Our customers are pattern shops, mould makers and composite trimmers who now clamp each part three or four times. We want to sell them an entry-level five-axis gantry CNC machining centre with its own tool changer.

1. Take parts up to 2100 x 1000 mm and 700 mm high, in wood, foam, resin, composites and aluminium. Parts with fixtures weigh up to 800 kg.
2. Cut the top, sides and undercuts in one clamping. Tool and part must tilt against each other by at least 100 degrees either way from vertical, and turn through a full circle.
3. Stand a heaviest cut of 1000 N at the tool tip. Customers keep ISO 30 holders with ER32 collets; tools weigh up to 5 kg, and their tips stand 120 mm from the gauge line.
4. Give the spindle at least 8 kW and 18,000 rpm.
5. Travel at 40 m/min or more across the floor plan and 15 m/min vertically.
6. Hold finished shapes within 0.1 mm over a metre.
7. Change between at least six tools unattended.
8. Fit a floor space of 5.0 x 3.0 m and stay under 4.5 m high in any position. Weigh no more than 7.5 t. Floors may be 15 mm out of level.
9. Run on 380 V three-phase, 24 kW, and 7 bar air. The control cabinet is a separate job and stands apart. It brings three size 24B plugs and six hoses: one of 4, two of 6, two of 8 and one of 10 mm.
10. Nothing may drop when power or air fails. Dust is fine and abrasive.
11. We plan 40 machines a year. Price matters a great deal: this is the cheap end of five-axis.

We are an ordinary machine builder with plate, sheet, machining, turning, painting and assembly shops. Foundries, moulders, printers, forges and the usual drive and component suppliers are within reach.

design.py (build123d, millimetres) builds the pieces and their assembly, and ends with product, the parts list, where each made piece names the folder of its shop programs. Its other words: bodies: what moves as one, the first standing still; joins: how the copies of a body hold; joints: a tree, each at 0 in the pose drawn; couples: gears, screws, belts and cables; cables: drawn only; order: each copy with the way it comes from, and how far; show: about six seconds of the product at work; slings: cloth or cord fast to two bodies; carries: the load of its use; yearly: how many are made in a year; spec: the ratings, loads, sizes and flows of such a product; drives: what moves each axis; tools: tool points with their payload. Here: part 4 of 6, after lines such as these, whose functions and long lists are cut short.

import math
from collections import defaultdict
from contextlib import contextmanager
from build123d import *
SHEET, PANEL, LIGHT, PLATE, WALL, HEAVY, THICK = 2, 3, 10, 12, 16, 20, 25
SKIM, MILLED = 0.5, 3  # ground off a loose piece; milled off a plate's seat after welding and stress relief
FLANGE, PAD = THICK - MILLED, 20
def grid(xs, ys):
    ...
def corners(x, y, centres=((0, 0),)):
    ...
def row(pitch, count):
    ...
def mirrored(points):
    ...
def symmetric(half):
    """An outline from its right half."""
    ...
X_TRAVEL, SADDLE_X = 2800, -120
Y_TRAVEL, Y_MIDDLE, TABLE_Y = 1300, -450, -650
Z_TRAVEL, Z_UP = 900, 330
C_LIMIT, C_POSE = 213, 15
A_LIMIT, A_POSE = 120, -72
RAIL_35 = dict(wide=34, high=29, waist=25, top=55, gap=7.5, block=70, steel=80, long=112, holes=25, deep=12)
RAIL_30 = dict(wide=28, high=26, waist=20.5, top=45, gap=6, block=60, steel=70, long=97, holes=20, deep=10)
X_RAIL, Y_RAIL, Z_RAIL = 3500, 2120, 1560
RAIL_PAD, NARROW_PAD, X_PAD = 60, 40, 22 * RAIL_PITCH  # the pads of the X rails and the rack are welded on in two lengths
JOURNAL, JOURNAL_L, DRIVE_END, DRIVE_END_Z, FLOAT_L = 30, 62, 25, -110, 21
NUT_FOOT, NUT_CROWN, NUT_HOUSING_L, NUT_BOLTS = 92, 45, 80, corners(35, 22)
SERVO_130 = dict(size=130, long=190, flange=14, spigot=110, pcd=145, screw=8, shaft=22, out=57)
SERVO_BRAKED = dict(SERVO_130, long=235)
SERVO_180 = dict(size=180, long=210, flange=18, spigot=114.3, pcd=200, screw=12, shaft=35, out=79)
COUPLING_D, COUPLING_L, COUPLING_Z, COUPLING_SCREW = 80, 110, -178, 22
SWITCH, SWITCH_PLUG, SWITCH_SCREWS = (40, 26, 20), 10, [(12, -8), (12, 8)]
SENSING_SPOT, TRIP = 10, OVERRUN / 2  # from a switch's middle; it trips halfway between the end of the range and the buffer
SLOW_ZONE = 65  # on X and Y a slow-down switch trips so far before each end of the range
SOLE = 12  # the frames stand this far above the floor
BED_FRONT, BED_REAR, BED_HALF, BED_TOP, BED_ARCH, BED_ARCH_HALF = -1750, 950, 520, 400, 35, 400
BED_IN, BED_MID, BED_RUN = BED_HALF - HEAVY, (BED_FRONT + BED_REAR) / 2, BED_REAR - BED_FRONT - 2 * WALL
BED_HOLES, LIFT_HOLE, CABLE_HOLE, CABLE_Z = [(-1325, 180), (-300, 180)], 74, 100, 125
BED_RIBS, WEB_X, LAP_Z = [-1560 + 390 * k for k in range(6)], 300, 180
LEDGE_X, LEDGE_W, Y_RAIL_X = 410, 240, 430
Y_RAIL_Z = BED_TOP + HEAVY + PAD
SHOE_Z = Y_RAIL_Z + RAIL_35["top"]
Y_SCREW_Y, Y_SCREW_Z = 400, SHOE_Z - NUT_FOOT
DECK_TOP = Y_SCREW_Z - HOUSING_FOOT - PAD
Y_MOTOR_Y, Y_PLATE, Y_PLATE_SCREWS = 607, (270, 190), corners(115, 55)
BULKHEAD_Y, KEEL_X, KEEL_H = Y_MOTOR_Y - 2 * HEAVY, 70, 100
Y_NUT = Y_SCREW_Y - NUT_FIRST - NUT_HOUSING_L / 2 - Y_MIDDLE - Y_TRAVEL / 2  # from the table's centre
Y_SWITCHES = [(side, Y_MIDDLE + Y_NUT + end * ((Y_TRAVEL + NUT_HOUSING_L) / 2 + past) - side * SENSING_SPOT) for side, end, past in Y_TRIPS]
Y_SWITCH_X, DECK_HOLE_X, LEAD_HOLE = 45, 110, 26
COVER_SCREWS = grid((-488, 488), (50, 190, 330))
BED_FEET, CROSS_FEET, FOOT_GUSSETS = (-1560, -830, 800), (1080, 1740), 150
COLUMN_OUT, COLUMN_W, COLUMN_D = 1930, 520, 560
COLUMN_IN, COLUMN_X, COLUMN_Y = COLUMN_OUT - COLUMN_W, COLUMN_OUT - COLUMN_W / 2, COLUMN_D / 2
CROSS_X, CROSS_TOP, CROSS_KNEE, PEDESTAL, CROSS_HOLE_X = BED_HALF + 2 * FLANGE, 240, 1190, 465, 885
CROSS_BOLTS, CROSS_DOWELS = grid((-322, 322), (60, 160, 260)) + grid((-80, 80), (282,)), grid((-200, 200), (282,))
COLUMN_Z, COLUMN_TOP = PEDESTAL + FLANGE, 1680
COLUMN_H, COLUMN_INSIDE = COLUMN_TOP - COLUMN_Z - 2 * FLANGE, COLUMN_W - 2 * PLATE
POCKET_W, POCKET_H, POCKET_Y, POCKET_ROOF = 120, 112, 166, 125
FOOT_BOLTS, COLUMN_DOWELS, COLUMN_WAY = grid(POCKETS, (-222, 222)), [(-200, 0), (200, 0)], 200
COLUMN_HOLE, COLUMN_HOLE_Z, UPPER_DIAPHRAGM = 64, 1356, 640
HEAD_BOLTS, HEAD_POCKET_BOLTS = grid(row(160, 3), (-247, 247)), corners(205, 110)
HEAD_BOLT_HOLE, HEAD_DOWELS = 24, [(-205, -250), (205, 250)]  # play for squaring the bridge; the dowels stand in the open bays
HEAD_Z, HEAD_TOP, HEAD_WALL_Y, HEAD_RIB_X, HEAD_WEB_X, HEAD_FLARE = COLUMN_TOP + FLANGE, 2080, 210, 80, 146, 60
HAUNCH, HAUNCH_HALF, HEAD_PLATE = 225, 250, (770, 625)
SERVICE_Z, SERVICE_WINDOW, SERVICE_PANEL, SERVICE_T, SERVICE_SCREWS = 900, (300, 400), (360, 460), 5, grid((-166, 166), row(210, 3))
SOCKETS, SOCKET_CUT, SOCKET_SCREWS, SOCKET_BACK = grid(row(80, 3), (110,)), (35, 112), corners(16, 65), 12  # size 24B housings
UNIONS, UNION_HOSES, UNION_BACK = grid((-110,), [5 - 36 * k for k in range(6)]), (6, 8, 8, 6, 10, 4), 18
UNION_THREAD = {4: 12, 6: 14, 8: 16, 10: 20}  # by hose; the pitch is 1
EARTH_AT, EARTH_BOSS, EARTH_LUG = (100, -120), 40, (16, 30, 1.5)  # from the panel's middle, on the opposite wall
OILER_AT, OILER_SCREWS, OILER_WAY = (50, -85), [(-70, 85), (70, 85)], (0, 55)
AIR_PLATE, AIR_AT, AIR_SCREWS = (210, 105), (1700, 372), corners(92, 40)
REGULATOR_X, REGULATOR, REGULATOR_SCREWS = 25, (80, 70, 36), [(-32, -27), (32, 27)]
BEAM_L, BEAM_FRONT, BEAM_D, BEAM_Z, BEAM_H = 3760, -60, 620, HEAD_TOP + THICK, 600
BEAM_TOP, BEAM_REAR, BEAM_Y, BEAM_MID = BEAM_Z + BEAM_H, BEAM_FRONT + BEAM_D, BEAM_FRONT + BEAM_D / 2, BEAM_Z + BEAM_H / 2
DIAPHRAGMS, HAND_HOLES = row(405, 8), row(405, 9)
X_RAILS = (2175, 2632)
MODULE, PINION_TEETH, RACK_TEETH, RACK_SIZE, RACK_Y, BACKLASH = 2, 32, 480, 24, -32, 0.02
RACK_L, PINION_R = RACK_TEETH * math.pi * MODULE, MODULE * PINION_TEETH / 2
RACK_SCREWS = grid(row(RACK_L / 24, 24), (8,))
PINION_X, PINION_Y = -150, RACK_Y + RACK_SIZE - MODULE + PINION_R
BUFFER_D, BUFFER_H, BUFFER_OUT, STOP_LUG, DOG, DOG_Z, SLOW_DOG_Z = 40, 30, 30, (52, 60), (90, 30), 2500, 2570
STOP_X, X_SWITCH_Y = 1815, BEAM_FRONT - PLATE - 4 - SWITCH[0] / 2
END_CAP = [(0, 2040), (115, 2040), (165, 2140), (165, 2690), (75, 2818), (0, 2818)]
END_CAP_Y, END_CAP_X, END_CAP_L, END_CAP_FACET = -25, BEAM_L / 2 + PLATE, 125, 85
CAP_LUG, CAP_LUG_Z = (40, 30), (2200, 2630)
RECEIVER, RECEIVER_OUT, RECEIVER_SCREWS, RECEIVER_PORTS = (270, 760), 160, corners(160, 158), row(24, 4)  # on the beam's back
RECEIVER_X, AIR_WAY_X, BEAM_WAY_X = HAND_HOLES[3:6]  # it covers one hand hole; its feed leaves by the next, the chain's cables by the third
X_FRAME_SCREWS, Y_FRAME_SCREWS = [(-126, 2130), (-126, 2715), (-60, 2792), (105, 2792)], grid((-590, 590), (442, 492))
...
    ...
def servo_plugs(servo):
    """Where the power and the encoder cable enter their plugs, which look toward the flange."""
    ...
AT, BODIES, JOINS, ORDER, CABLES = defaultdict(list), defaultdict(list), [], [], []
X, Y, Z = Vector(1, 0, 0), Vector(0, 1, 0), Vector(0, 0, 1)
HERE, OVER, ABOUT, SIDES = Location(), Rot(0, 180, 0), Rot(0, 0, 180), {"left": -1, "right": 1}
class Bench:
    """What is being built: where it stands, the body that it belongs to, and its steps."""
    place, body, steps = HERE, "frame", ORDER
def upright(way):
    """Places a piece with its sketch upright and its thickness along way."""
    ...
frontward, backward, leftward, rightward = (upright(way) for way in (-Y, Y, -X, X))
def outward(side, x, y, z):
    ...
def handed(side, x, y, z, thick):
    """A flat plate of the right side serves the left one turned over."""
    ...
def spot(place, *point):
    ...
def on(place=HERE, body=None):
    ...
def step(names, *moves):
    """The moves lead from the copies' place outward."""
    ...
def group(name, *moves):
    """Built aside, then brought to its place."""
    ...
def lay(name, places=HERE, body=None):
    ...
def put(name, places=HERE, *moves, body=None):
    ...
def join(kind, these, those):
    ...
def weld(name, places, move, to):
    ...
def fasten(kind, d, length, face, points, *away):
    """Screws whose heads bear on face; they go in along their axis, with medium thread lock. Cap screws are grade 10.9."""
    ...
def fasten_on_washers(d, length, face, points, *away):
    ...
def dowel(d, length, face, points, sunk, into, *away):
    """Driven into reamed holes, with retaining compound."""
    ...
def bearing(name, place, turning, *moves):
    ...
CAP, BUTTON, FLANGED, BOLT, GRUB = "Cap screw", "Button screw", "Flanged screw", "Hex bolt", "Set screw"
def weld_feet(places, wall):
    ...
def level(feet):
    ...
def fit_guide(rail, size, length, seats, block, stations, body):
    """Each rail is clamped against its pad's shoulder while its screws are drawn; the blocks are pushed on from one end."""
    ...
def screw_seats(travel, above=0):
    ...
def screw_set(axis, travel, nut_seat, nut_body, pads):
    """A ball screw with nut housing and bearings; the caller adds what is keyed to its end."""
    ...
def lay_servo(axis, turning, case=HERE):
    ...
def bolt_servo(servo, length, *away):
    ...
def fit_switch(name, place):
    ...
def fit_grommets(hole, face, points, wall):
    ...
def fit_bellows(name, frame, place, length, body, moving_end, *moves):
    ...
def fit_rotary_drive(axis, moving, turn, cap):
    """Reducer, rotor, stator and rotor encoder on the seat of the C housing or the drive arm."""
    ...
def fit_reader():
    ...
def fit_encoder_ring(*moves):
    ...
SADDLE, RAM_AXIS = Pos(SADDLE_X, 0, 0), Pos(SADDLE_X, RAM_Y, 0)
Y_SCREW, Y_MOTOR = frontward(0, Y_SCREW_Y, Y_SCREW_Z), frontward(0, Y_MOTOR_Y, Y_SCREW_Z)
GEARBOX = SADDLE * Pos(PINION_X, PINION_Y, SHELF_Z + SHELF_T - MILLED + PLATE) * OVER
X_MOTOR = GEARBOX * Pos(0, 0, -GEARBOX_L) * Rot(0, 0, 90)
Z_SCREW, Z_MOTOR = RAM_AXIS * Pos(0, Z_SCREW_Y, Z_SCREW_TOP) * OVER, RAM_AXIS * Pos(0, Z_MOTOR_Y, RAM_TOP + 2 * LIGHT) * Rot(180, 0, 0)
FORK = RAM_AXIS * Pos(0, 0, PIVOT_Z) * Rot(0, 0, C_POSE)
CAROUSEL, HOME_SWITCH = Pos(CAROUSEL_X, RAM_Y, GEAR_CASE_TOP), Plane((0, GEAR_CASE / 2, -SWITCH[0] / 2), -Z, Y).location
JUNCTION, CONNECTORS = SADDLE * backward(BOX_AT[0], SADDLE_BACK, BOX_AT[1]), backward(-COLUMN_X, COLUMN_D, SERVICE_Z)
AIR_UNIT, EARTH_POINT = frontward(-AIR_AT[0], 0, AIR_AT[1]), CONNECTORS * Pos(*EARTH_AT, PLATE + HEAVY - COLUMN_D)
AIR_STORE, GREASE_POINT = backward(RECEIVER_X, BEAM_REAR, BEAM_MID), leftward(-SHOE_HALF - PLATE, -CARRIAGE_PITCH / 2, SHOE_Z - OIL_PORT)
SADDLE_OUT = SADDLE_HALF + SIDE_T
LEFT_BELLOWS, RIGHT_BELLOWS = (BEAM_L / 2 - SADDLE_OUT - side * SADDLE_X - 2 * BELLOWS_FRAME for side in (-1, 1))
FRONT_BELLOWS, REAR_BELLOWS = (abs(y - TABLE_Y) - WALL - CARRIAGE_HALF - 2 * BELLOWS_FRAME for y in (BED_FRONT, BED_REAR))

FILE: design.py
# ---- The frame: MAG fillet welds
# A weldment is stress relieved, and its seats are then milled in one setting; here each seat has a program with its own piece

def build_bed():
    floor = put("Bed floor", Pos(0, BED_MID, BED_ARCH))
    webs = weld("Bed web", [rightward(x, 0, 0) for x in (-WEB_X - PLATE, WEB_X)], 500 * Z, floor)
    ribs = weld("Bed rib", [frontward(0, y + PLATE / 2, 0) for y in BED_RIBS[:-1]], 500 * Z, floor + webs)
    ribs += weld("Thrust rib", frontward(0, BED_RIBS[-1] + PLATE / 2, 0), 500 * Z, floor + webs)
    sides = weld("Bed side", [rightward(x, 0, 0) for x in (-BED_HALF, BED_IN)], 500 * Z, floor + ribs)
    weld("Bed end", [frontward(0, y, 0) for y in (BED_FRONT + WALL, BED_REAR)], 500 * Z, floor + webs + sides)
    bulkhead = weld("Motor bulkhead", backward(0, BULKHEAD_Y, Y_SCREW_Z), 400 * Z, webs)
    keels = weld("Thrust keel", [rightward(x - HEAVY / 2, 0, DECK_TOP - PLATE) for x in (-KEEL_X, KEEL_X)], 400 * Z, ribs[-2:] + bulkhead)
    deck = weld("Bed deck", Pos(0, 0, DECK_TOP - PLATE), 300 * Z, webs + ribs + keels + bulkhead)
    pads = weld("Bearing pad", [Y_SCREW * place for place in screw_seats(Y_TRAVEL, -PAD)], 300 * Z, deck)
    feet, cross_pads = [], []
    for side, web, wall in zip((-1, 1), webs, sides):
        ledge = weld("Bed ledge", Pos(side * LEDGE_X, BED_MID, BED_TOP), 300 * Z, [web, wall])
        weld("Y rail pad", Pos(side * Y_RAIL_X, Y_MIDDLE, BED_TOP + HEAVY) * Rot(0, 0, 90), 300 * Z, ledge)
        weld("Y guide strip", Pos(side * Y_STRIP_X, BED_MID, BED_TOP + HEAVY) * Rot(0, 0, 90), 300 * Z, ledge)
        feet += weld_feet([Pos(side * BED_HALF, y, 0) * Rot(0, 0, side * 90) for y in BED_FEET], [wall])
        cross_pads += weld("Cross pad", outward(side, BED_HALF, COLUMN_Y, 0), side * 200 * X, [wall])
    return cross_pads, pads, feet

def build_cross_member(hand, cross_pad):
    with on(HERE if hand == "right" else Pos(0, COLUMN_D, 0) * ABOUT):
        dowel(16, 45, rightward(BED_HALF + FLANGE, COLUMN_Y, 0), CROSS_DOWELS, FLANGE, [cross_pad])
        with group(hand + " cross member", 400 * X):
            floor = put("Cross floor", Pos((CROSS_X + COLUMN_OUT) / 2, COLUMN_Y, SOLE))
            near = weld("Cross wall", frontward(0, WALL, 0), -200 * Y, floor)
            far = weld("Cross wall" if hand == "right" else "Air unit wall", frontward(0, COLUMN_D, 0), 200 * Y, floor)
            flange = weld("Cross flange", rightward(BED_HALF + FLANGE, COLUMN_Y, 0), -200 * X, floor + near + far)
            weld("Cross rib", rightward(COLUMN_IN, COLUMN_Y, 0), 500 * Z, floor + near + far)
            end = weld("Cross end", rightward(COLUMN_OUT - PLATE, COLUMN_Y, 0), 200 * X, floor + near + far)
            weld("Cross top", frontward(CROSS_KNEE, COLUMN_D - WALL, CROSS_TOP), 300 * Z, near + far + flange)
            pedestal = weld("Pedestal plate", Pos(COLUMN_X, COLUMN_Y, PEDESTAL), 200 * Z, near + far + end)
            feet = weld_feet([Pos(x, 0, 0) for x in CROSS_FEET], near) + weld_feet([Pos(x, COLUMN_D, 0) * ABOUT for x in CROSS_FEET], far)
            feet += weld_feet([Pos(COLUMN_OUT, COLUMN_Y, 0) * Rot(0, 0, 90)], end)
        fasten(BOLT, 20, 45, rightward(CROSS_X, COLUMN_Y, 0), CROSS_BOLTS)
    return pedestal, feet


def build_column(hand, pedestal):
    base = COLUMN_Z + FLANGE
    with on(Pos(SIDES[hand] * COLUMN_X, COLUMN_Y, 0)):
        dowel(16, 45, Pos(0, 0, COLUMN_Z), COLUMN_DOWELS, 23, pedestal)
        with group(hand + " column", 300 * Z):
            foot = put("Column foot", Pos(0, 0, COLUMN_Z))
            sides = weld("Column side", [outward(side, COLUMN_INSIDE / 2, 0, base) for side in (-1, 1)], 200 * Z, foot)
            for side in (-1, 1):
                weld("Pocket wall", upright(side * Y)(0, side * (POCKET_Y - PLATE), base), side * 300 * Y, foot + sides)
            weld("Column diaphragm", [Pos(0, 0, base + z) for z in (POCKET_ROOF, UPPER_DIAPHRAGM)], 700 * Y, sides)
            faces = weld("Column front", frontward(0, PLATE - COLUMN_D / 2, base), -200 * Y, sides)
            if hand == "left":
                weld("Earth boss", Bench.place.inverse() * EARTH_POINT * Pos(0, 0, -HEAVY), 700 * Y, faces)
            faces += weld("Column back", backward(0, COLUMN_D / 2 - PLATE, base), 200 * Y, sides)
            cap = weld("Column cap", Pos(0, 0, COLUMN_TOP - FLANGE), 200 * Z, sides + faces)
        for side in (-1, 1):
            fasten(BOLT, 20, 45, Pos(0, 0, base), [(x, y) for x, y in FOOT_BOLTS if side * y > 0], side * 200 * Y)
    return cap


def weld_column_head(side, beam):
    with on(Pos(side * COLUMN_X, COLUMN_Y, 0)):
        plate = weld("Head plate", handed(side, 0, 0, HEAD_TOP, THICK), -200 * Z, beam)
        walls = weld("Carousel wall" if side < 0 else "Head wall", frontward(0, PLATE - HEAD_WALL_Y, HEAD_Z), -400 * Z, plate)
        walls += weld("Head wall", frontward(0, HEAD_WALL_Y, HEAD_Z), -400 * Z, plate)
        weld("Head web", [outward(hand, HEAD_WEB_X - PLATE, 0, HEAD_Z) for hand in (-1, 1)], -400 * Z, walls)
        sides = weld("Head side", [rightward(x, 0, HEAD_Z) for x in (-COLUMN_W / 2, COLUMN_INSIDE / 2)], -400 * Z, plate + walls)
        for name, y, wall in (("Head front rib", -HEAD_WALL_Y, walls[:1]), ("Head rear rib", HEAD_WALL_Y, walls[1:])):
            weld(name, [rightward(x - PLATE / 2, y, HEAD_Z) for x in (-HEAD_RIB_X, HEAD_RIB_X)], -400 * Z, wall)
        weld("Head flange", Pos(0, 0, COLUMN_TOP), -200 * Z, sides + walls)
        with on(Rot(0, 0, 90 - side * 90) * Pos(-COLUMN_W / 2, 0, HEAD_TOP)):
            cheeks = weld("Haunch cheek", [frontward(0, y, 0) for y in (PLATE - HAUNCH_HALF, HAUNCH_HALF)], -500 * Z, plate + [sides[side < 0]])
            weld("Haunch plate", Pos(-HAUNCH / 2, 0, -HAUNCH / 2) * Rot(0, 45, 0), -300 * (X + Z), cheeks)


def build_bridge(caps):
    with group("bridge", 300 * Z):
        floor = put("Beam floor", Pos(0, BEAM_Y, BEAM_Z))
        front = weld("Beam front", frontward(0, BEAM_FRONT + WALL, BEAM_MID), 200 * Z, floor)
        diaphragms = weld("Beam diaphragm", [rightward(x - PLATE / 2, BEAM_Y + (WALL - PLATE) / 2, BEAM_MID) for x in DIAPHRAGMS], 700 * Z, floor + front)
        roof = weld("Beam top", Pos(0, BEAM_Y, BEAM_TOP - PLATE), 200 * Z, front + diaphragms)
        back = weld("Beam back", frontward(0, BEAM_REAR, BEAM_MID), 200 * Y, floor + roof)
        weld("X guide strip", Pos(0, X_STRIP_Y, BEAM_TOP), 200 * Z, roof)
        for side in (-1, 1):
            weld("X rail pad", [frontward(side * X_PAD / 2, BEAM_FRONT, z) for z in X_RAILS], -200 * Y, front)
            weld("Rack pad", Pos(PINION_X + side * RACK_L / 4, RACK_Y, BEAM_TOP), 200 * Z, roof)
            end = weld("Beam end", rightward(side * (BEAM_L + PLATE) / 2 - PLATE / 2, 0, BEAM_Z), side * 200 * X, front + roof + back)
            with on(end_cap_place(side)):
                weld("Cap lug", [place * Pos(0, z, -SHEET - LIGHT) for place in end_cap_faces() for z in CAP_LUG_Z], 200 * X, end)
            weld("Stop lug", rightward(side * (STOP_X + THICK / 2) - THICK / 2, BEAM_FRONT - BUFFER_OUT, BEAM_MID), -200 * Y, front)
            weld("Trip dog", frontward(side * (X_TRAVEL / 2 + SADDLE_HALF - SWITCH[2] / 2 + TRIP + DOG[0] / 2), BEAM_FRONT, DOG_Z), -200 * Y, front)
            weld("Trip dog", frontward(side * (X_TRAVEL / 2 - SLOW_ZONE + DOG[0] / 2) - SADDLE_HALF + SWITCH[2] / 2, BEAM_FRONT, SLOW_DOG_Z), -200 * Y, front)
            weld_column_head(side, floor)
        weld("Chain tray", rightward(TRAY_FROM, X_CHAIN_Y, TRAY_Z), 200 * Y, back)
    for x, cap in zip((-COLUMN_X, COLUMN_X), caps):
        for side in (-1, 1):
            fasten(BOLT, 20, 45, Pos(x, COLUMN_Y, HEAD_Z), [(u, v) for u, v in HEAD_BOLTS if side * v > 0], side * 200 * Y)
            fasten(BOLT, 20, 45, Pos(x, COLUMN_Y, HEAD_Z), [(u, v) for u, v in HEAD_POCKET_BOLTS if side * u > 0], side * 200 * X)
        # Flange and cap are reamed together once X stands square to Y; here each piece has its own holes
        for u, v in HEAD_DOWELS:
            dowel(16, 45, Pos(x, COLUMN_Y, COLUMN_TOP), [(u, v)], FLANGE, cap, v * Y)
    for x in row(CHANNEL_L, 2):
        put("Bellows channel", rightward(x, BEAM_FRONT, CHANNEL_Z), -300 * Y)
    fasten(BUTTON, 5, 10, frontward(0, BEAM_FRONT - SHEET, BEAM_MID), channel_screws())
    fit_guide("X rail", RAIL_35, X_RAIL, [frontward(0, BEAM_FRONT - PAD, z) for z in X_RAILS], "Block 35", [SADDLE_X + x for x, _ in X_BLOCKS[::2]], "saddle")
    with on(Pos(PINION_X, RACK_Y, BEAM_TOP + PAD)):
        put("Rack", HERE, 200 * Z)
        fasten(CAP, 6, 30, Pos(0, 0, RACK_SIZE - 7), RACK_SCREWS)
    for side in (-1, 1):
        with on(outward(-side, -STOP_X, BEAM_FRONT - BUFFER_OUT, BEAM_MID)):
            step(lay("Buffer") + lay("Buffer stud"), 100 * Z)


def end_cap_place(side):
    return Pos(side * END_CAP_X, END_CAP_Y, 0) * Rot(0, 0, 90 - side * 90)


def end_cap_faces():
    return [upright(side * Y)(CAP_LUG[0] / 2, side * END_CAP[2][0], 0) for side in (-1, 1)]


# ---- Y axis and table

def build_y_axis(pads):
    seats = [Pos(x, Y_MIDDLE, Y_RAIL_Z) * Rot(0, 0, 90) for x in (-Y_RAIL_X, Y_RAIL_X)]
    fit_guide("Y rail", RAIL_35, Y_RAIL, seats, "Block 35", [TABLE_Y - Y_MIDDLE + y for y in (-Y_BLOCK, Y_BLOCK)], "table")
    for side, y in Y_SWITCHES:
        fit_switch("Limit switch", y_switch(side, y))
        fit_grommets(LEAD_HOLE, Pos(0, 0, DECK_TOP), [(side * DECK_HOLE_X, y)], ["Bed deck-1"])
    with on(Y_SCREW), screw_set("Y", Y_TRAVEL, Y_SCREW_Y - TABLE_Y - Y_NUT - NUT_HOUSING_L / 2, "table", pads):
        put("Coupling", Pos(0, 0, COUPLING_Z), -100 * Z)
    with on(Y_MOTOR):
        put("Y motor plate", Pos(0, 0, HEAVY) * OVER, 400 * Y)
        fasten_on_washers(10, 40, OVER, Y_PLATE_SCREWS, 400 * Y)
        step(lay_servo("Y", "y screw", ABOUT), -85 * Z, 400 * Y)
        bolt_servo(SERVO_180, 35, -210 * Z, 400 * Y)
    with on(Y_SCREW * Pos(0, 0, COUPLING_Z), "y screw"):
        for shaft, z in ((SERVO_180["shaft"], COUPLING_SCREW), (DRIVE_END, COUPLING_L - COUPLING_SCREW)):
            fasten(GRUB, 8, 20, radial(shaft + 40, z).location, [(0, 0)])


def build_table():
    middle, stations = FRAME_Z + FRAME_H / 2, row(CARRIAGE_PITCH, 3)
    with on(Pos(0, TABLE_Y, 0), "table"):
        with group("table", 400 * Z):
            deck = put("Table deck", Pos(0, 0, FRAME_Z + FRAME_H))
            tubes = weld("Table tube", [(rightward if y > 0 else leftward)(0, y, middle) for y in stations], -200 * Z, deck)
            weld("Table spacer", [frontward(x, y, middle) for x, y in grid(SPACERS, row(CARRIAGE_PITCH, 4))], -200 * Z, deck)
            weld("Table end", [outward(side, TABLE_W / 2 - PLATE, 0, middle) for side in (-1, 1)], -200 * Z, deck + tubes)
            weld("Table apron", [frontward(0, y, middle) for y in (PLATE - TABLE_D / 2, TABLE_D / 2)], -200 * Z, deck)
            ribs = [weld("Table rib", frontward(0, y + PLATE / 2, SHOE_Z), -300 * Z, [tube])[0] for y, tube in zip(stations, tubes)]
            shoe = weld("Table shoe", Pos(0, 0, SHOE_Z - MILLED), -300 * Z, ribs)
            for k, y in enumerate(row(CARRIAGE_PITCH, 2)):
                for side in (-1, 1):
                    weld("Grease skirt" if side < 0 and y < 0 else "Table skirt", outward(side, SHOE_HALF, y, RIB_LOW), -300 * Z, shoe + ribs[k:k + 2])
            put("Grease block", GREASE_POINT, -300 * X)
            fasten(CAP, 6, 25, GREASE_POINT * Pos(0, 0, GREASE_BLOCK[2]), GREASE_SCREWS)
        fasten(CAP, 8, 30, Pos(0, 0, SHOE_Z + FLANGE), SHOE_SCREWS, 200 * Z)
        fasten(CAP, 12, 40, Pos(0, 0, SHOE_Z + FLANGE), SHOE_NUT_BOLTS, 200 * Z)
        put("Table top", Pos(0, 0, TOP_Z), 200 * Z)
        fasten_on_washers(10, 30, Pos(0, 0, TOP_Z + TOP_T - TOP_SINK), TOP_SCREWS)


def fit_way_covers():
    fit_bellows("Rear bellows", "Y bellows frame", frontward(0, BED_REAR - WALL, 0), REAR_BELLOWS, "table", 1, 300 * Z)
    fit_bellows("Front bellows", "Y bellows frame", backward(0, BED_FRONT + WALL, 0), FRONT_BELLOWS, "table", 1, 300 * Z)


def close_bed():
    for side, end in ((-1, BED_FRONT), (1, BED_REAR)):
        fasten(FLANGED, 4, 20, upright(side * Y)(0, end, 0), Y_FRAME_SCREWS)
        with on(body="table"):
            fasten(FLANGED, 4, 16, upright(-side * Y)(0, TABLE_Y + side * (CARRIAGE_HALF - PLATE), 0), Y_FRAME_SCREWS)
    with group("front cover", -400 * Y):
        weld("Front hood", backward(0, BED_FRONT, 0), 100 * Y, put("Front cover", frontward(0, BED_FRONT, 0)))
    fasten(BUTTON, 8, 16, frontward(0, BED_FRONT - SHEET, 0), COVER_SCREWS)


# ---- Saddle and ram

def build_ram():
    seats = [backward(x, RAM / 2, Z_RAIL_Z) * Rot(0, 0, 90) for x in (-Z_RAIL_X, Z_RAIL_X)]
    with on(RAM_AXIS):
        tube = put("Ram tube", Pos(0, 0, TUBE_Z))
        flange = weld("Ram flange", Pos(0, 0, TUBE_Z) * OVER, -200 * Z, tube)
        weld("Plug shelf", Pos(0, 0, PLUG_SHELF_Z), 300 * Z, tube)
        weld("Ram top", Pos(0, 0, RAM_TOP), 200 * Z, tube)
        weld("Z rail pad", seats, 200 * Y, tube)
        for side in (-1, 1):
            weld("Rod lug", handed(side, CYLINDER_X, CYLINDER_Y - RAM_Y, LUG_TOP - LIGHT, LIGHT), side * 200 * X, tube)
    pads = weld("Bearing pad", [Z_SCREW * place for place in screw_seats(Z_TRAVEL, -PAD)], 200 * Y, tube)
    with on(RAM_AXIS):
        dowel(6, 24, Pos(0, 0, RAM_Z) * OVER, C_DOWEL, 12, flange)
        with on(Pos(*HEAD_SOCKET, PLUG_SHELF_Z) * OVER):
            step(lay("Head socket") + lay("Head plug"), 30 * Z, 40 * X, -300 * Y)
            fasten(BUTTON, 4, 10, Pos(0, 0, 4), SOCKET_SCREWS, 100 * Z, 40 * X, -300 * Y)
        for at in HEAD_UNIONS.values():
            put("Union 8", Pos(*at, PLUG_SHELF_Z) * OVER, -120 * Z, -60 * X, -300 * Y)
            put("Thin nut M16x1", Pos(*at, PLUG_SHELF_Z + SERVICE_T), 30 * Z, -100 * X, -100 * Z, -300 * Y)
        fit_guide("Z rail", RAIL_30, Z_RAIL, [place * Pos(0, 0, PAD) for place in seats], "Block 30", [z - Z_RAIL_Z for z in Z_BLOCK_Z], "saddle")
    teeth, grub = (PULLEY_HUB[1] + PULLEY_L) / 2, PULLEY_HUB[1] / 2
    with on(Z_SCREW), screw_set("Z", Z_TRAVEL, Z_SCREW_TOP - Z_NUT - NUT_HOUSING_L / 2, "saddle", pads):
        with on(Pos(0, 0, Z_SCREW_TOP - BELT_Z + teeth) * Rot(180, 0, 0)):
            put("Screw pulley", HERE, 80 * Z)
            fasten(GRUB, 6, 10, radial(DRIVE_END + 20, grub).location, [(0, 0)])
    with on(Z_MOTOR):
        with group("Z motor", -200 * Z):
            put("Z motor plate", Pos(0, 0, LIGHT) * OVER)
            step(lay_servo("Z", "z rotor"), -100 * Z)
            bolt_servo(SERVO_130, 22)
            with on(Pos(0, 0, RAM_TOP + 2 * LIGHT - BELT_Z - teeth), "z rotor"):
                put("Motor pulley", HERE, 80 * Z)
                fasten(GRUB, 6, 10, radial(SERVO_130["shaft"] + 20, grub).location, [(0, 0)])
        fasten_on_washers(8, 20, OVER, MOTOR_PLATE_SCREWS)
    put("Belt", RAM_AXIS * Pos(0, Z_SCREW_Y - BELT_SPAN / 2, BELT_Z))
    Bench.steps[-1]["in_place"] = "wound"  # a closed belt, bent through the notch and over the rims while the motor is slack


def weld_saddle():
    plate = put("Saddle plate", frontward(0, SADDLE_BACK, SADDLE_Z))
    shelf = weld("Saddle shelf", Pos(0, 0, SHELF_Z), 200 * Y, plate)
    weld("Saddle gusset", [rightward(x - PLATE / 2, SADDLE_BACK, SHELF_Z + SHELF_T) for x in SHELF_GUSSETS], 300 * Z, plate + shelf)
    weld("Saddle rib", [Pos(0, SADDLE_BACK, z - THICK / 2) for z in SADDLE_RIBS], 200 * Y, plate)
    deck = weld("Cable deck", Pos(0, 0, CABLE_DECK_Z - LIGHT), 300 * Z, plate)
    weld("Deck rib", Pos(DECK_RIB_X, SADDLE_BACK, CABLE_DECK_Z - LIGHT) * Rot(0, 180, 0) * rightward(-PLATE / 2, 0, 0), 300 * Y, plate + deck)
    weld("Chain block", Pos(X_CHAIN_END - CHAIN_TAB / 2, X_CHAIN_Y, CABLE_DECK_Z), 200 * Z, deck)
    weld("Switch pad", [z_switch(side) * Pos(0, 0, -SWITCH_PAD) for side in (-1, 1)], -200 * Y, plate)
    for side in (-1, 1):
        weld("Saddle side", rightward(side * (SADDLE_HALF + SIDE_T / 2) - SIDE_T / 2, 0, SADDLE_Z), side * 200 * X, plate + shelf)
        weld("Cylinder bracket", handed(side, CYLINDER_X, CYLINDER_Y, CYLINDER_Z - HEAVY, HEAVY), -300 * Y, plate)
        weld("Wing lid", handed(side, CYLINDER_X, CYLINDER_Y, SADDLE_TOP - LIGHT, LIGHT), -300 * Y, plate)


def x_switch(side, z=DOG_Z):
    return Plane((side * SADDLE_HALF, X_SWITCH_Y, z), -Y, -side * X).location


def y_switch(side, y):
    return Pos(side * Y_SWITCH_X, y, DECK_TOP) * Rot(0, 0, -side * 90)


def z_switch(side):
    return frontward(0, SADDLE_FRONT - SWITCH_PAD, Z_SWITCHES[side]) * Rot(0, 0, side * 90)


def fit_junction_box():
    with group("junction box", 500 * Z):
        put("Junction box")
        put("Gland", [Pos(x, -BOX[1] / 2, GLAND_Z) * Rot(90, 0, 0) for x in GLANDS], -40 * Y)
        put("Gland", rightward(BOX[0] / 2, 0, GLAND_Z), 40 * X)
        put("Board standoff", [Pos(x, y, BOX_WALL) for x, y in BOARD_SCREWS], 60 * Z)
        put("Switch board", Pos(0, 0, BOX_WALL + STANDOFF), 60 * Z)
        fasten(CAP, 3, 6, Pos(0, 0, BOX_WALL + STANDOFF + BOARD[2]), BOARD_SCREWS, 60 * Z)
    fasten(CAP, 6, 16, Pos(0, 0, BOX_WALL), BOX_SCREWS, 60 * Z)
    put("Junction lid", Pos(0, 0, BOX[2]), 500 * Z)
    fasten(CAP, 4, 12, Pos(0, 0, BOX[2] + BOX_WALL), BOX_LID_SCREWS)


def build_saddle():
    with on(SADDLE):
        put("Riser", [frontward(x, Z_SEAT, z) for x, z in Z_BLOCKS], 200 * Y)
        with group("saddle", 600 * Y):
            weld_saddle()
            fit_grommets(LEAD_HOLE, frontward(0, SADDLE_FRONT, 0), SADDLE_WAYS, ["Saddle plate-1"])
            for side in (-1, 1):
                fit_switch("Limit switch", z_switch(side))
                fit_switch("Proximity switch", x_switch(side))
            fit_switch("Proximity switch", x_switch(-1, SLOW_DOG_Z))
        fasten(CAP, 8, 130, backward(0, X_SEAT, 0), RISER_SCREWS)
        fasten(CAP, 12, 45, backward(0, SADDLE_BACK, Z_NUT), NUT_BOLTS)
        with on(backward(MANIFOLD_AT[0], SADDLE_BACK, MANIFOLD_AT[1])):
            put("Oil manifold", HERE, 400 * Z)
            fasten(CAP, 6, 30, Pos(0, 0, MANIFOLD[2]), MANIFOLD_SCREWS)
        put("Oil nozzle", Pos(*OIL_NOZZLE, SHELF_Z + SHELF_T), 400 * Z)
    with on(JUNCTION):
        fit_junction_box()


def fit_cylinder(side):
    """At 5.1 bar under their pistons the two carry ram and head; a floating joint keeps side loads off each rod."""
    with on(SADDLE * Pos(side * CYLINDER_X, CYLINDER_Y, CYLINDER_Z)):
        put("Floating joint", Pos(0, 0, LUG_TOP - CYLINDER_Z), 40 * Z, side * 300 * X, body="ram")
        case = lay("Cylinder head") + lay("Cylinder barrel", Pos(0, 0, CYLINDER_END)) + lay("Cylinder cap", Pos(0, 0, CYLINDER_L) * OVER)
        case += lay("Tie rod", [Pos(*at) for at in CYLINDER_SCREWS])
        step(case + lay("Cylinder rod", Pos(0, 0, ROD_END - CYLINDER_Z), "ram"), 1400 * Z)
        fasten(CAP, 8, 35, Pos(0, 0, -HEAVY) * OVER, CYLINDER_SCREWS)
        put("Rod nut", Pos(0, 0, LUG_TOP - LIGHT - CYLINDER_Z) * OVER, -600 * Z, body="ram")
        put("Air fitting", radial(CYLINDER_CAP, CYLINDER_END / 2).location, 20 * Y, side * 300 * X)


def fit_x_drive():
    mesh = Rot(0, 0, math.degrees(SADDLE_X / PINION_R))
    with on(GEARBOX):
        with group("X drive", -500 * Z):
            put("Gearbox plate", Pos(0, 0, PLATE) * OVER)
            step(lay("Gearbox") + lay("Gearbox output", mesh, "x pinion") + lay("Gearbox input", HERE, "x rotor"), -100 * Z)
            fasten(CAP, 8, 25, Pos(0, 0, -GEARBOX_FLANGE[1]) * OVER, GEARBOX_SCREWS)
            with on(mesh * Pos(0, 0, GEARBOX.position.Z - BEAM_TOP - PAD - PINION_LIFT - PINION_W - PINION_HUB[1]), "x pinion"):
                put("Pinion", HERE, 60 * Z)
                fasten(GRUB, 6, 10, radial(DRIVE_END + 20, PINION_HUB[1] / 2).location, [(0, 0)])
            with on(Pos(0, 0, -GEARBOX_L)):
                step(lay_servo("X", "x rotor", Rot(0, 0, 90)), -100 * Z)
                bolt_servo(SERVO_130, 30)
        fasten_on_washers(10, 25, OVER, GEAR_PLATE_SCREWS)


def hang_carriage():
    with group("carriage", -600 * Y):
        with on(body="ram"):
            build_ram()
        with on(body="saddle"):
            build_saddle()
    with on(body="saddle"):
        fasten(CAP, 8, 35, frontward(SADDLE_X, SADDLE_FRONT, 0), X_BLOCK_SCREWS)
        for side in (-1, 1):
            fit_cylinder(side)
        fit_x_drive()


# ---- Fork head

def build_c_axis():
    with on(RAM_AXIS * Pos(0, 0, C_SEAT) * OVER, "ram"):
        with group("C drive", 300 * Z):
            put("C housing")
            plate = fit_rotary_drive("C", "fork", -C_POSE, "Encoder plate")
            with on(Pos(0, 0, ENCODER_Z) * OVER):
                join("glue", bearing("Tube bearing", Pos(0, 0, -1 - TUBE_BEARING[2]), "fork", 40 * Z)[1], plate)  # retaining compound
                fit_reader()
        fasten(CAP, 8, 20, Pos(0, 0, C_SEAT - RAM_Z + C_FLANGE_T - C_SINK), C_SCREWS, 100 * Z)
    with on(FORK, "fork"):
        bridge = put("Fork bridge", HERE, -200 * Z)
        fasten(CAP, 6, 20, Pos(0, 0, BRIDGE_CEILING) * OVER, OUTPUT_SCREWS, -100 * Z)
        put("Cable tube", Pos(0, 0, BRIDGE_CEILING), -300 * Z)
        fasten(CAP, 4, 12, Pos(0, 0, BRIDGE_CEILING - TUBE_FLANGE[1]) * OVER, TUBE_SCREWS, -100 * Z)
        for side in (-1, 1):
            dowel(8, 24, outward(side, FORK_GAP, 0, 0), ARM_DOWELS, 12, bridge)
        put("Screw plug", frontward(BRIDGE_PLUG_AT[0], -ARM_R, BRIDGE_PLUG_AT[1]), -100 * Y)
        put("Bridge cover", Pos(0, 0, BRIDGE_LOW - SHEET), -100 * Z)
        fasten(BUTTON, 4, 10, Pos(0, 0, BRIDGE_LOW - SHEET) * OVER, BRIDGE_SCREWS)
    with on(RAM_AXIS * Pos(0, 0, C_SEAT - ENCODER_Z) * ABOUT, "fork"):
        fit_encoder_ring(25 * Z, 300 * Y)


def fit_cheek(side):
    with on(Rot(A_POSE, 0, 0) * outward(side, SPINDLE / 2, 0, 0), "carrier"):
        put("Spindle cheek", HERE, -60 * Z)
        fasten(CAP, 6, 16, Pos(0, 0, CHEEK_SINK) * OVER, OUTPUT_SCREWS)


def build_a_axis():
    drive, support, swung = leftward(-FORK_GAP, 0, 0), rightward(FORK_GAP, 0, 0), Rot(0, 0, A_POSE)
    with group("drive arm", -200 * X):
        put("Drive arm", drive)
        with on(drive * Pos(0, 0, ARM_POCKET) * OVER):
            fit_rotary_drive("A", "carrier", A_POSE, "Motor cap")
        fit_cheek(-1)
    fasten(CAP, 10, 70, drive * Pos(0, 0, DRIVE_ARM), ARM_BOLTS)
    with on(Rot(A_POSE, 0, 0), "carrier"), group("spindle", 300 * X):
        housing, claws = lay("Spindle housing"), lay("Drawbar claws", Pos(0, 0, -NOSE), "spindle")
        step(housing + lay("Spindle stator", Pos(0, 0, 12 - SPINDLE_BODY)) + lay("Spindle nose") + lay("Spindle shaft", Pos(0, 0, -NOSE), "spindle") + claws)
        put("Spindle lid", Pos(0, 0, SPINDLE_LID_Z), 100 * Z)
        fasten(BUTTON, 4, 10, Pos(0, 0, SPINDLE_LID_Z + PANEL), SPINDLE_LID_SCREWS)
        for side in (-1, 1):
            dowel(8, 24, outward(side, SPINDLE / 2, 0, 0), CHEEK_DOWELS, 9, housing)
    with group("support arm", 200 * X):
        with on(support):
            arm = put("Support arm")
            join("press", put("Shaft seal", HERE, -40 * Z), arm)
            put("Trunnion", swung, -100 * Z, body="carrier")
            bearing("Trunnion bearing", Pos(0, 0, SEAT_T - TRUNNION_BEARING[2]), "carrier", 100 * Z)
            put("Axis clamp", Pos(0, 0, SEAT_T), 100 * Z)
            put("Reader plate", Pos(0, 0, SEAT_T + CLAMP[1]), 100 * Z)
            with on(Pos(0, 0, SEAT_T + CLAMP[1] + READER_PLATE)):
                fasten(CAP, 6, 35, HERE, CLAMP_SCREWS, 60 * Z)
                fit_reader()
                with on(swung, "carrier"):
                    fit_encoder_ring(80 * Z)
        fit_cheek(1)
    fasten(CAP, 10, 45, support * Pos(0, 0, SEAT_T), ARM_BOLTS, 100 * X)
    with on(Rot(A_POSE, 0, 0), "carrier"):
        for side in (-1, 1):
            fasten(CAP, 8, 20, outward(side, SPINDLE / 2 + CHEEK_T - C_SINK, 0, 0), CHEEK_SCREWS)
        with on(Pos(0, 0, -NOSE), "spindle"):
            holder, collet = lay("Tool holder"), lay("Collet")
            step(join("snap", holder, claws) + collet, -150 * Z)
            join("clamp", collet, put("Cutter", Pos(0, 0, -TOOL_L), -100 * Z))  # the nut that shuts the collet is drawn as one with the holder
    for name, face in (("Drive cover", drive * Pos(0, 0, DRIVE_ARM)), ("Support cover", support * Pos(0, 0, SUPPORT_ARM))):
        with on(face):
            put(name, HERE, 120 * Z)
            fasten(CAP, 4, 16, Pos(0, 0, COVER_FOOT_T), COVER_POSTS, 80 * Z)

# ---- Tool carousel

def build_carousel():
    with group("carousel arm", -300 * Y):
        weld("Carousel arm", rightward(ARM_X - ARM_BAR[0] / 2, RAM_Y, ARM_Z), -100 * Y, put("Carousel arm plate", frontward(ARM_X, ARM_ROOT + WALL, ARM_Z)))
    fasten(CAP, 10, 30, frontward(ARM_X, ARM_ROOT, ARM_Z), ARM_PLATE_SCREWS)
    disc, pockets = DISC_Z - GEAR_CASE_TOP, [Rot(0, 0, 360 * k / POCKET_COUNT) for k in range(POCKET_COUNT)]
    with on(CAROUSEL):
        with group("carousel", -500 * X):
            put("Carousel housing")
            with group("carousel hub", 100 * Z):
                hub = put("Carousel hub", body="carousel")
                for k in (1, 2):
                    join("press", bearing("Hub bearing", Pos(0, 0, -k * HUB_BEARING[2]), "carousel", -60 * Z)[0], hub)
                put("Circlip 40", Pos(0, 0, -2 * HUB_BEARING[2]) * OVER, -30 * Z, body="carousel")
            put("Bearing retainer", HERE, 40 * Z)
            fasten(BUTTON, 5, 12, Pos(0, 0, PANEL), RETAINER_SCREWS)
            with on(Pos(0, 0, -GEAR_SEAT)):
                step(lay("Indexer gearbox") + lay("Indexer motor") + lay("Indexer shaft", HERE, "carousel"), -200 * Z)
                fasten(CAP, 6, 20, Pos(0, 0, -INDEXER_FLANGE[1]) * OVER, mirrored(INDEXER_SCREWS), -200 * Z)
            fit_switch("Proximity switch", HOME_SWITCH)
            with on(Pos(0, 0, disc + DISC_T), "carousel"):
                with group("carousel disc", 100 * Z):
                    put("Carousel disc", Pos(0, 0, -DISC_T))
                    fasten(CAP, 6, 8, Pos(0, 0, -DISC_T) * OVER, [HOME_DOG])
                    grippers = put("Tool gripper", [turn * leftward(GRIP_FACE, 0, GRIP_FOOT) for turn in pockets], 80 * Z)
                    fasten(CAP, 5, 20, Pos(0, 0, GRIP_BASE[1]), [spot(turn, GRIP_FACE - GRIP_SCREW_IN, y)[:2] for turn in pockets for y in (-GRIP_SCREW, GRIP_SCREW)])
                fasten(CAP, 6, 16, HERE, DISC_SCREWS)
                put("Carousel drum", Pos(0, 0, DRUM_H) * Rot(180, 0, 0), 100 * Z)
                fasten(BUTTON, 4, 10, Pos(0, 0, DRUM_T), DRUM_SCREWS)
        fasten(CAP, 10, 60, rightward(GEAR_CASE / 2 + ARM_BAR[0], 0, ARM_Z - GEAR_CASE_TOP), grid(ARM_BAR_SCREWS, (0,)))
        for k in (0, POCKET_COUNT // 2):
            parked = pockets[k] * rightward(POCKET_R + GROOVE_Z, 0, TOOL_Z - GEAR_CASE_TOP)
            step(join("snap", lay("Tool holder", parked, "carousel"), [grippers[k]]) + lay("Collet", parked, "carousel"), 100 * Z)


# ---- Chains, covers and supplies

def fit_chains():
    tab = grid((-CHAIN_TAB / 2,), (-CHAIN_SCREW, CHAIN_SCREW))
    with on(SADDLE, "saddle"):
        for hand, side in SIDES.items():
            put(hand.title() + " wing cover", handed(side, WING_OUT - SHEET, SADDLE_FRONT, SADDLE_MID, 0), -600 * Y)
        fasten(BUTTON, 6, 12, frontward(0, SADDLE_FRONT - SHEET, SADDLE_MID), symmetric(grid((WING_SCREW_X,), WING_SCREWS)))
        with on(Pos(DUCT_X, 0, CABLE_DECK_Z)):
            put("Cable duct", frontward(0, DUCT_REAR, 0), 200 * Z)
            fasten(BUTTON, 6, 12, Pos(0, 0, DUCT_T), DUCT_SCREWS)
        put("Z chain", frontward(Z_CHAIN_X + Z_CHAIN_R, Z_CHAIN_Y, Z_CHAIN_LOOP), -300 * Y, body="ram")
        with on(Pos(DUCT_X, 0, CABLE_DECK_Z)):
            fasten(BUTTON, 4, 8, Pos(0, Z_CHAIN_Y, -DUCT_T) * OVER, CHAIN_FLANGE_SCREWS)
            put("Duct lid", Pos(0, DUCT_REAR, DUCT_H + 2 * SHEET) * Rot(180, 0, 0), 200 * Z)
            for side in (-1, 1):
                fasten(BUTTON, 4, 6, outward(side, DUCT_W / 2 + SHEET, DUCT_REAR, DUCT_H - LID_SCREW_DROP), [(-side * y, 0) for y in LID_SCREWS])
        with on(body="ram"):
            fasten(BUTTON, 6, 12, rightward(RAM / 2 + 2 * PANEL, Z_CHAIN_Y, Z_CHAIN_TOP) * Rot(0, 0, -90), tab)
    put("X chain", frontward(X_CHAIN_LOOP, X_CHAIN_Y, X_CHAIN_LOW), 60 * Z, 600 * Y, body="saddle")
    with on(Pos(X_CHAIN_FIXED, X_CHAIN_Y, TRAY_Z)):
        fasten(BUTTON, 6, 16, Pos(0, 0, 2 * PANEL), tab)
        put("Hex nut M6", [Pos(*at) * OVER for at in tab], -30 * Z)
    with on(SADDLE, "saddle"):
        fasten(BUTTON, 6, 12, Pos(X_CHAIN_END, X_CHAIN_Y, CABLE_DECK_Z + CHAIN_BLOCK + PANEL), tab)


def fit_beam_covers():
    fit_bellows("Left bellows", "X bellows frame", rightward(-BEAM_L / 2, 0, 0), LEFT_BELLOWS, "saddle", 1, 50 * Z, -1000 * Y)
    fit_bellows("Right bellows", "X bellows frame", rightward(SADDLE_X + SADDLE_OUT, 0, 0), RIGHT_BELLOWS, "saddle", 0, 50 * Z, -1000 * Y)
    for hand, side in SIDES.items():
        screws = [(side * y, z) for y, z in X_FRAME_SCREWS]
        fasten(FLANGED, 4, 16, outward(side, END_CAP_X, 0, 0), screws)
        with on(SADDLE, "saddle"):
            for pair, away in ((screws[:2], -700 * Z), (screws[2:], 800 * Y)):
                fasten(FLANGED, 4, 16, outward(-side, -SADDLE_HALF, 0, 0), mirrored(pair), away)
        with on(end_cap_place(side)):
            with group(hand + " end cap", 300 * X):
                half = put("End cap half", rightward(0, 0, BEAM_Z))
                mate = weld("End cap mate", rightward(0, 0, BEAM_Z), -100 * Y, half)
                weld("End cap facets", leftward(END_CAP_L + END_CAP_FACET + SHEET, 0, BEAM_Z), 100 * X, half + mate)  # the facets' joints too; all seams are dressed flush
            for face in end_cap_faces():
                fasten(BUTTON, 5, 10, face, grid((0,), CAP_LUG_Z))


def fit_ram_covers():
    with on(RAM_AXIS, "ram"):
        put("Ram cover", Pos(0, -RAM_FACE, RAM_TOP) * Rot(-90, 0, 0), -200 * Y)
        lower = put("Ram lower cover", Pos(0, -RAM_FACE, RED_TOP) * Rot(-90, 0, 0), -200 * Y)
        join("snap", put("Hole plug", frontward(0, -RAM_FACE, PLUG_Z), -50 * Y), lower)
        for side in (-1, 1):
            fasten(BUTTON, 5, 10, outward(side, RAM / 2 + SHEET, RAM_SCREW_Y, 0), grid((0,), RED_SCREWS + WHITE_SCREWS))
        with on(Pos(0, RAM / 2, RAM_TOP + LIGHT + SHEET)):
            put("Belt guard", OVER, 200 * Z)
            fasten(BUTTON, 6, 12, HERE, GUARD_SCREWS)
        with on(Pos(0, -RAM_FACE, RAM_TOP + LIGHT)):
            with group("hood", 400 * Z):
                wrap = put("Hood wrap", backward(0, SHEET, 0))
                weld("Hood front", backward(0, 0, 0), -100 * Y, wrap)
                weld("Hood back", backward(0, HOOD_D - SHEET, 0), 100 * Y, wrap)
            fasten(BUTTON, 6, 12, Pos(0, HOOD_D + HOOD_SCREW_OUT, SHEET), grid(HOOD_SCREWS, (0,)))


def fit_supplies():
    fit_grommets(COLUMN_HOLE, leftward(-COLUMN_OUT, COLUMN_Y, COLUMN_HOLE_Z), [(0, 0)], ["Column side-1"])
    fit_grommets(LIFT_HOLE, frontward(-CROSS_HOLE_X, 0, CABLE_Z), [(0, 0)], ["Air unit wall-1"])
    with on(EARTH_POINT):
        put("Earth lug", HERE, 700 * Z)
        fasten(CAP, 8, 16, Pos(0, 0, EARTH_LUG[2]), [(0, 0)], 700 * Z)
    with on(backward(COLUMN_X, COLUMN_D, SERVICE_Z)):
        put("Service panel", HERE, 200 * Z)
        fasten(BUTTON, 6, 16, Pos(0, 0, SERVICE_T), SERVICE_SCREWS)
    with on(CONNECTORS * Pos(0, 0, SERVICE_T)):
        with group("connector panel", 200 * Z):
            put("Connector panel", Pos(0, 0, -SERVICE_T))
            put("Socket", [Pos(*at) for at in SOCKETS], 100 * Z)
            fasten(BUTTON, 4, 10, Pos(0, 0, 4), [hole for at in SOCKETS for hole in shifted(SOCKET_SCREWS, *at)])
            for at, hose in zip(UNIONS, UNION_HOSES):
                put(f"Union {hose}", Pos(*at), 100 * Z)
                put(f"Thin nut M{UNION_THREAD[hose]}x1", Pos(*at, -SERVICE_T) * OVER, -100 * Z)
        fasten(BUTTON, 6, 16, HERE, SERVICE_SCREWS)
        put("Oiler", Pos(*OILER_AT), 200 * Z)
        fasten(BUTTON, 5, 8, Pos(*OILER_AT, PANEL), OILER_SCREWS)
    with on(AIR_STORE):
        put("Air receiver", HERE, 200 * Z)
        fasten(CAP, 10, 20, Pos(0, 0, 5), RECEIVER_SCREWS)
    with on(AIR_UNIT):
        put("Air plate", HERE, 200 * Z)
        fasten(CAP, 6, 20, Pos(0, 0, LIGHT), AIR_SCREWS)
        with on(Pos(REGULATOR_X, 0, LIGHT)):
            step(lay("Regulator") + lay("Regulator knob", Pos(0, 0, REGULATOR[2])), 200 * Z)
            fasten(CAP, 5, 45, Pos(0, 0, REGULATOR[2]), REGULATOR_SCREWS)


def build_machine():
    cross_pads, pads, feet = build_bed()
    pedestals = {}
    for hand, cross_pad in zip(SIDES, cross_pads):
        pedestals[hand], more = build_cross_member(hand, cross_pad)
        feet += more
    level(feet)
    build_y_axis(pads)
    fit_way_covers()
    build_table()
    close_bed()
    build_bridge([build_column(hand, pedestals[hand]) for hand in SIDES])
    hang_carriage()
    build_c_axis()
    with on(FORK, "fork"):
        build_a_axis()
    fit_beam_covers()
    build_carousel()
    fit_chains()
    fit_ram_covers()
    fit_supplies()


build_machine()



BEND, LAYER, LANE_GAP = 3.2, 9, 1.5  # fixed bends in diameters; half the distance of a chain's two layers; between neighbours
LOOP_X, LOOP_R, LOOP_TOP, LOOP_BEND = 176, 72, 62, 30  # the middle of the spindle's lines in their slack loop round the A axis
POWER, SIGNAL, EARTH, WATER, AIR, OIL = "#e8751a rubber", "grey rubber", "green plastic", "#3a78c8 plastic", "black plastic", "#d8c98a plastic"
# Each line: diameter, finish, and its socket or union on the connector panel, or for a cylinder which of the air receiver's last two ports
RAM_LINES = {"C encoders": (7, SIGNAL, 2), "A encoders": (7, SIGNAL, 2), "Z encoder": (7, SIGNAL, 2), "spindle sensors": (6, SIGNAL, 2), "A clamp": (6, AIR, 3), "tool release": (6, AIR, 0), "purge air": (4, AIR, 5),
             "Z motor": (11, POWER, 0), "spindle": (12, POWER, 0), "C motor": (8, POWER, 1), "A motor": (8, POWER, 1), "water in": (8, WATER, 2), "water out": (8, WATER, 1)}
SADDLE_LINES = {"right cylinder": (10, AIR, 0), "left cylinder": (10, AIR, 1), "switch board": (7, SIGNAL, 2), "X encoder": (7, SIGNAL, 2), "oil": (4, OIL, 0), "X motor": (11, POWER, 0)}
# The head's own harness: diameter, finish, and the line's place in the cable tube; the spindle's power runs in four single cores
CORES, CORES_V = dict(zip(("U", "V", "W", "PE"), corners(2.7, 2.7))), 3.2
HEAD_LINES = {"water in": (8, WATER, (-4.5, -7)), "water out": (8, WATER, (4.5, -7)), "A rotor encoder": (5, SIGNAL, (-12, -6)), "spindle sensors": (6, SIGNAL, (-9, 0)), "tool release": (6, AIR, (9, 0)),
              **{core: (5, EARTH if core == "PE" else POWER, (u, v + CORES_V)) for core, (u, v) in CORES.items()},
              "purge air": (4, AIR, (8, 6)), "A motor": (8, POWER, (-9, 8)), "A clamp": (6, AIR, (-2, 12.5)), "A encoder": (5, SIGNAL, (4.5, 12.5)),
              "C encoder": (5, SIGNAL, None), "C rotor encoder": (5, SIGNAL, None), "C motor": (8, POWER, None)}


def cable(d, finish, *legs):
    """A line along its corners, in legs of (body, points); a point's fourth number is the radius of its bend."""
    marks = [(body, Vector(p[:3]), p[3] if p[3:] else BEND * d) for body, points in legs for p in points]
    ways = [(b[1] - a[1]).normalized() for a, b in zip(marks, marks[1:])]
    through = []
    for (body, at, radius), into, out in zip(marks, ways[:1] + ways, ways + ways[-1:]):
        reach = radius * math.tan(math.radians(into.get_angle(out) / 2))
        for point, way in ((at - into * reach, into), (at + out * reach, out)):
            if not through or (point - Vector(through[-1][1])).dot(way) > 0.5:
                through.append([body, [round(v, 2) for v in point], [round(v, 4) for v in way]])
    CABLES.append({"d": d, "finish": finish, "through": through})


def lanes(lines):
    """Lines side by side in a chain or a plug."""
    widths = [d + LANE_GAP for d, *_ in lines.values()]
    return {name: sum(widths[:k]) + (widths[k] - sum(widths)) / 2 for k, name in enumerate(lines)}


def from_panel(finish, port, lane, side):
    """From the back of the connector panel to the middle of the column."""
    if finish in (POWER, SIGNAL):
        start = SOCKETS[port][0] + side, SOCKETS[port][1] + 0.9 * lane, SERVICE_T - SOCKET_BACK
    else:
        start = (*shifted([OILER_WAY], *OILER_AT)[0], SERVICE_T) if finish == OIL else (*UNIONS[port], SERVICE_T - UNION_BACK)
    x, y, z = spot(CONNECTORS, *start)
    return [(x, y, z), (x, COLUMN_Y + lane, z)]


def from_regulator(port, lane):
    """From the regulator into the cross member, and along it to the column."""
    x, y, z = spot(AIR_UNIT, REGULATOR_X + REGULATOR[0] / 2 + 22, row(22, 3)[port], LIGHT + REGULATOR[2] / 2)
    low, hole = CABLE_Z + row(14, 3)[port], -CROSS_HOLE_X
    return [(x, y, z), (-COLUMN_IN, y, z), (-CROSS_KNEE, y, low + 60), (hole - 110, -50, low + 60), (hole, -50, low), (hole, COLUMN_Y + lane, low), (LAYER - COLUMN_X, COLUMN_Y + lane, low + 70)]


def into_beam(lane, layer):
    """Up the left column."""
    return [(layer - COLUMN_X, COLUMN_Y + lane, COLUMN_HOLE_Z), (layer - COLUMN_X, COLUMN_Y + lane, BEAM_MID - layer, 100)]


def from_receiver(port, x, y):
    """From one of the air receiver's ports through a hand hole into the beam."""
    start = spot(AIR_STORE, -RECEIVER[1] / 2 - GLAND_H, RECEIVER_PORTS[port], RECEIVER_OUT)
    return [start, (x, *start[1:]), (x, y, start[2])]


def through_x_chain(lane, layer):
    """Up the column, along the beam, out at its back and round the chain's loop."""
    x, y, z = BEAM_WAY_X - lane + layer, X_CHAIN_Y + lane, BEAM_MID - layer
    radius, middle = X_CHAIN_R + layer, X_CHAIN_LOW + X_CHAIN_R
    frame = into_beam(lane, layer) + [(x, COLUMN_Y + lane, z, 100), (x, y, z, 60), (x, y, middle - radius, 60)]
    loop = [(X_CHAIN_LOOP + radius, y, middle + side * radius, radius) for side in (-1, 1)]
    return frame + loop[:1], loop[1:] + [(X_CHAIN_LOOP - 10, y, middle + radius), (SADDLE_X + X_CHAIN_END + 2 * CHAIN_LINK, y, X_CHAIN_HIGH + layer)]


def within(place, points):
    return [(*spot(place, *p[:3]), *p[3:]) for p in points]


def servo_plug(motor, servo, name, ahead):
    """The last straight of a motor's or an encoder's cable."""
    x, y, z = servo_plugs(servo)["encoder" in name]
    return within(motor, [(x, y, z + ahead), (x, y, z)])


def from_switch(place, ahead):
    return within(place, [(0, y, SWITCH[2] / 2) for y in (SWITCH[1] / 2 + SWITCH_PLUG, ahead)])


def beside(middle, offset):
    """A line of a bundle whose middle runs through square corners, each with its radius."""
    spots, line = [Vector(p[:3]) for p in middle], []
    for a, b, c, (*_, radius) in zip(spots, spots[1:], spots[2:], middle[1:]):
        into, out = (b - a).normalized(), (c - b).normalized()
        inward = offset.dot(out)
        line.append((*(b + offset - into * inward), radius - inward))
        offset -= (into + out) * inward
    return line + [tuple(spots[-1] + offset)]


def into_motor(name, d, start):
    """Through the notch of a rotary drive's cap to its winding or its rotor's reader, in the drive's coordinates."""
    x, end = (0, ROTOR_READER_Y + ROTOR_READER[1] / 2) if "encoder" in name else (7, STATOR_D / 2 - 3.5)
    return [(x, y, MOTOR_CAP_Z + d / 2 + (0.7 if "encoder" in name else 4.5)) for y in (start, end)]


def in_head(name, d, u, v):
    """From the cable tube through the bridge to the A drive, or round the slack loop and through the trunnion to the spindle."""
    way, face = ARM_WAY_Z - 6, FORK_GAP + SEAT_T
    fork, carrier = [(u, v, FORK_TOP)], []
    if name in ("A motor", "A rotor encoder"):
        fork += [(u, v, way - u), *within(leftward(-FORK_GAP - ARM_POCKET, 0, 0) * OVER, into_motor(name, d, way - u))]
    elif name == "A clamp":
        fork += [(u, v, way + u), (face + CLAMP[1] / 2, v, way + u), (face + CLAMP[1] / 2, 0, CLAMP[0] / 2 + 11)]
    elif name == "A encoder":
        x = face + CLAMP[1] + READER_PLATE + ENCODER_W / 2
        fork += [(u, v, way + u), (x, v, way + u), (x, READER_X + 5, 75), (x, READER_X + 5, READER[1] / 2)]
    else:
        loop = [(0, way, LOOP_BEND), (LOOP_R, way, 40), (LOOP_R, -LOOP_R, LOOP_R), (-LOOP_R, -LOOP_R, LOOP_R), (-LOOP_R, LOOP_TOP, 40), (0, LOOP_TOP, LOOP_BEND), (0, 0, LOOP_BEND)]
        *slack, end = beside([(0, 0, FORK_TOP), (0, 0, way, LOOP_BEND), *[(LOOP_X, *p) for p in loop], (PLUG_ROOM[0] / 2 - 8, 0, 0)], Vector(u, v, 0))
        y, z, _, long = SPINDLE_PLUGS["spindle" if name in CORES else name]
        fork += slack
        carrier = [end, *within(Rot(A_POSE, 0, 0), [(long + ahead - PLUG_ROOM[0] / 2, *shifted([(y, z)], *CORES.get(name, (0, 0)))[0]) for ahead in (14, 0)])]
    return ("fork", within(FORK, fork)), ("carrier", within(FORK, carrier))


def wire_head():
    """The harness hangs free from its plug for 1.2 m, which take the twist of C; 0.7 m in the loop and the trunnion take that of A: both under 180 degrees a metre."""
    pins = lanes({name: line for name, line in HEAD_LINES.items() if name not in HEAD_UNIONS})
    for name, (d, finish, place) in HEAD_LINES.items():
        x, y, drop = (*HEAD_UNIONS[name], GLAND_H) if name in HEAD_UNIONS else (HEAD_SOCKET[0], HEAD_SOCKET[1] + pins[name], HEAD_PLUG_H)
        ram, head = within(RAM_AXIS, [(x, y, PLUG_SHELF_Z - drop), (x, y, RAM_WINDOW_Z + 400)]), ()
        if place:
            ram += within(FORK, [(*place, RAM_WINDOW_Z + 100 - PIVOT_Z)])
            head = in_head(name, d, *place)
        elif name == "C encoder":
            ram += within(RAM_AXIS, [(READER_SCREWS[0][0], 0, z) for z in (RAM_WINDOW_Z + 100, C_SEAT - ENCODER_Z + ENCODER_W)])
        else:
            lead = within(RAM_AXIS * Pos(0, 0, C_SEAT) * OVER, into_motor(name, d, 110))
            ram += [(*lead[0][:2], RAM_WINDOW_Z + 100), *lead]
        cable(d, finish, ("ram", ram), *head)


def wire_ram():
    """Chain cables, good for 7.5 diameters of bend radius, tied to the combs at the chains' ends; they end at the Z motor and on the plug shelf."""
    for name, lane in lanes(RAM_LINES).items():
        d, finish, port = RAM_LINES[name]
        frame, saddle = through_x_chain(lane, -LAYER)
        y, deck, over, bottom = Z_CHAIN_Y + lane, CABLE_DECK_Z + 14, RAM_TOP - CABLE_NOTCH[1] / 2, Z_CHAIN_LOOP - Z_CHAIN_R
        turn = [(70 - lane, X_CHAIN_Y + lane, X_CHAIN_HIGH - LAYER), (70 - lane, 20 - lane, deck), (DUCT_X - lane, 20 - lane, deck), (DUCT_X - lane, -300, deck + 20)]
        saddle += within(SADDLE, turn + [(DUCT_X, y, deck + 30 - lane / 3), (DUCT_X, y, bottom, Z_CHAIN_R)])
        ram = within(SADDLE, [(Z_CHAIN_X, y, bottom, Z_CHAIN_R), (Z_CHAIN_X, y, over)])
        if name.startswith("Z"):
            ram += servo_plug(Z_MOTOR, SERVO_BRAKED, name, 180)
        else:
            *at, back = (*HEAD_UNIONS[name], UNION_BACK) if name in HEAD_UNIONS else (HEAD_SOCKET[0], y - RAM_Y, SOCKET_BACK)
            ram += within(RAM_AXIS, [(*at, over), (*at, PLUG_SHELF_Z + back)])
        cable(d, finish, ("frame", from_panel(finish, port, lane, LAYER) + frame), ("saddle", saddle), ("ram", ram))


def wire_saddle():
    deck, board = X_CHAIN_HIGH + LAYER, BOX_WALL + STANDOFF + BOARD[2] + 2
    for name, lane in lanes(SADDLE_LINES).items():
        d, finish, port = SADDLE_LINES[name]
        (frame, saddle), y = through_x_chain(lane, LAYER), X_CHAIN_Y + lane
        if finish == AIR:
            x, drop, z = (CYLINDER_X, -CYLINDER_X)[port], SADDLE_FRONT - 70, CYLINDER_Z + CYLINDER_END / 2
            saddle += within(SADDLE, [(80 - lane, y, deck), (80 - lane, -80, HOSE_Z), (x, -80, HOSE_Z), (x, drop, HOSE_Z), (x, drop, z), (x, CYLINDER_Y + CYLINDER_CAP / 2 + GLAND_H, z)])
        elif finish == OIL:
            x, z = MANIFOLD_AT
            saddle += within(SADDLE, [(x + 105, y, deck), (x + 105, y, z), (x + 105, -75, z), (x, -75, z), (x, SADDLE_BACK + MANIFOLD[2] + OIL_NIPPLE, z)])
        elif name == "switch board":
            saddle += within(SADDLE, [(-25, y, deck), (-25, y, BOX_AT[1]), (55, 60, BOX_AT[1])])
            saddle += within(JUNCTION, [(BOX_AT[0] - 55, 0, GLAND_Z), (BOARD[0] / 2 + 12, 0, GLAND_Z), (TRUNK_PLUG, 0, board)])
        else:
            plug = servo_plug(X_MOTOR, SERVO_130, name, 60)
            saddle += [(SADDLE_X, y, deck), (plug[0][0], y, plug[0][2]), *plug]
        frame = from_receiver(2 + port, *frame[-2][:2]) + frame[-2:] if finish == AIR else from_panel(finish, port, lane, -LAYER) + frame
        cable(d, finish, ("frame", frame), ("saddle", saddle))
    behind, under = X_SEAT + 16, SHELF_Z - 40
    leads = [from_switch(x_switch(1), 50) + [(BOX_AT[0] + 20, behind, z) for z in (DOG_Z + 70, under - 40)]]
    leads += [from_switch(z_switch(side), Z_LEAD_X) + [(-side * Z_LEAD_X, behind - 3, z)] for side, z in Z_SWITCHES.items()]
    leads += [from_switch(x_switch(-1), 50) + [(-BOX_AT[0], behind, DOG_Z - 50), (-BOX_AT[0], behind + 8, under)]]
    leads += [from_switch(x_switch(-1, SLOW_DOG_Z), 45) + [(20 - BOX_AT[0], behind - 8, z) for z in (SLOW_DOG_Z - 45, under + 6)]]
    for lead, x, plug in zip(leads, GLANDS, SWITCH_PLUGS):
        gland = [(x, under - BOX_AT[1], GLAND_Z), (x, -BOARD[1] / 2 - 4, GLAND_Z), (*plug, board)]
        cable(4, SIGNAL, ("saddle", within(SADDLE, lead) + within(JUNCTION, gland)))
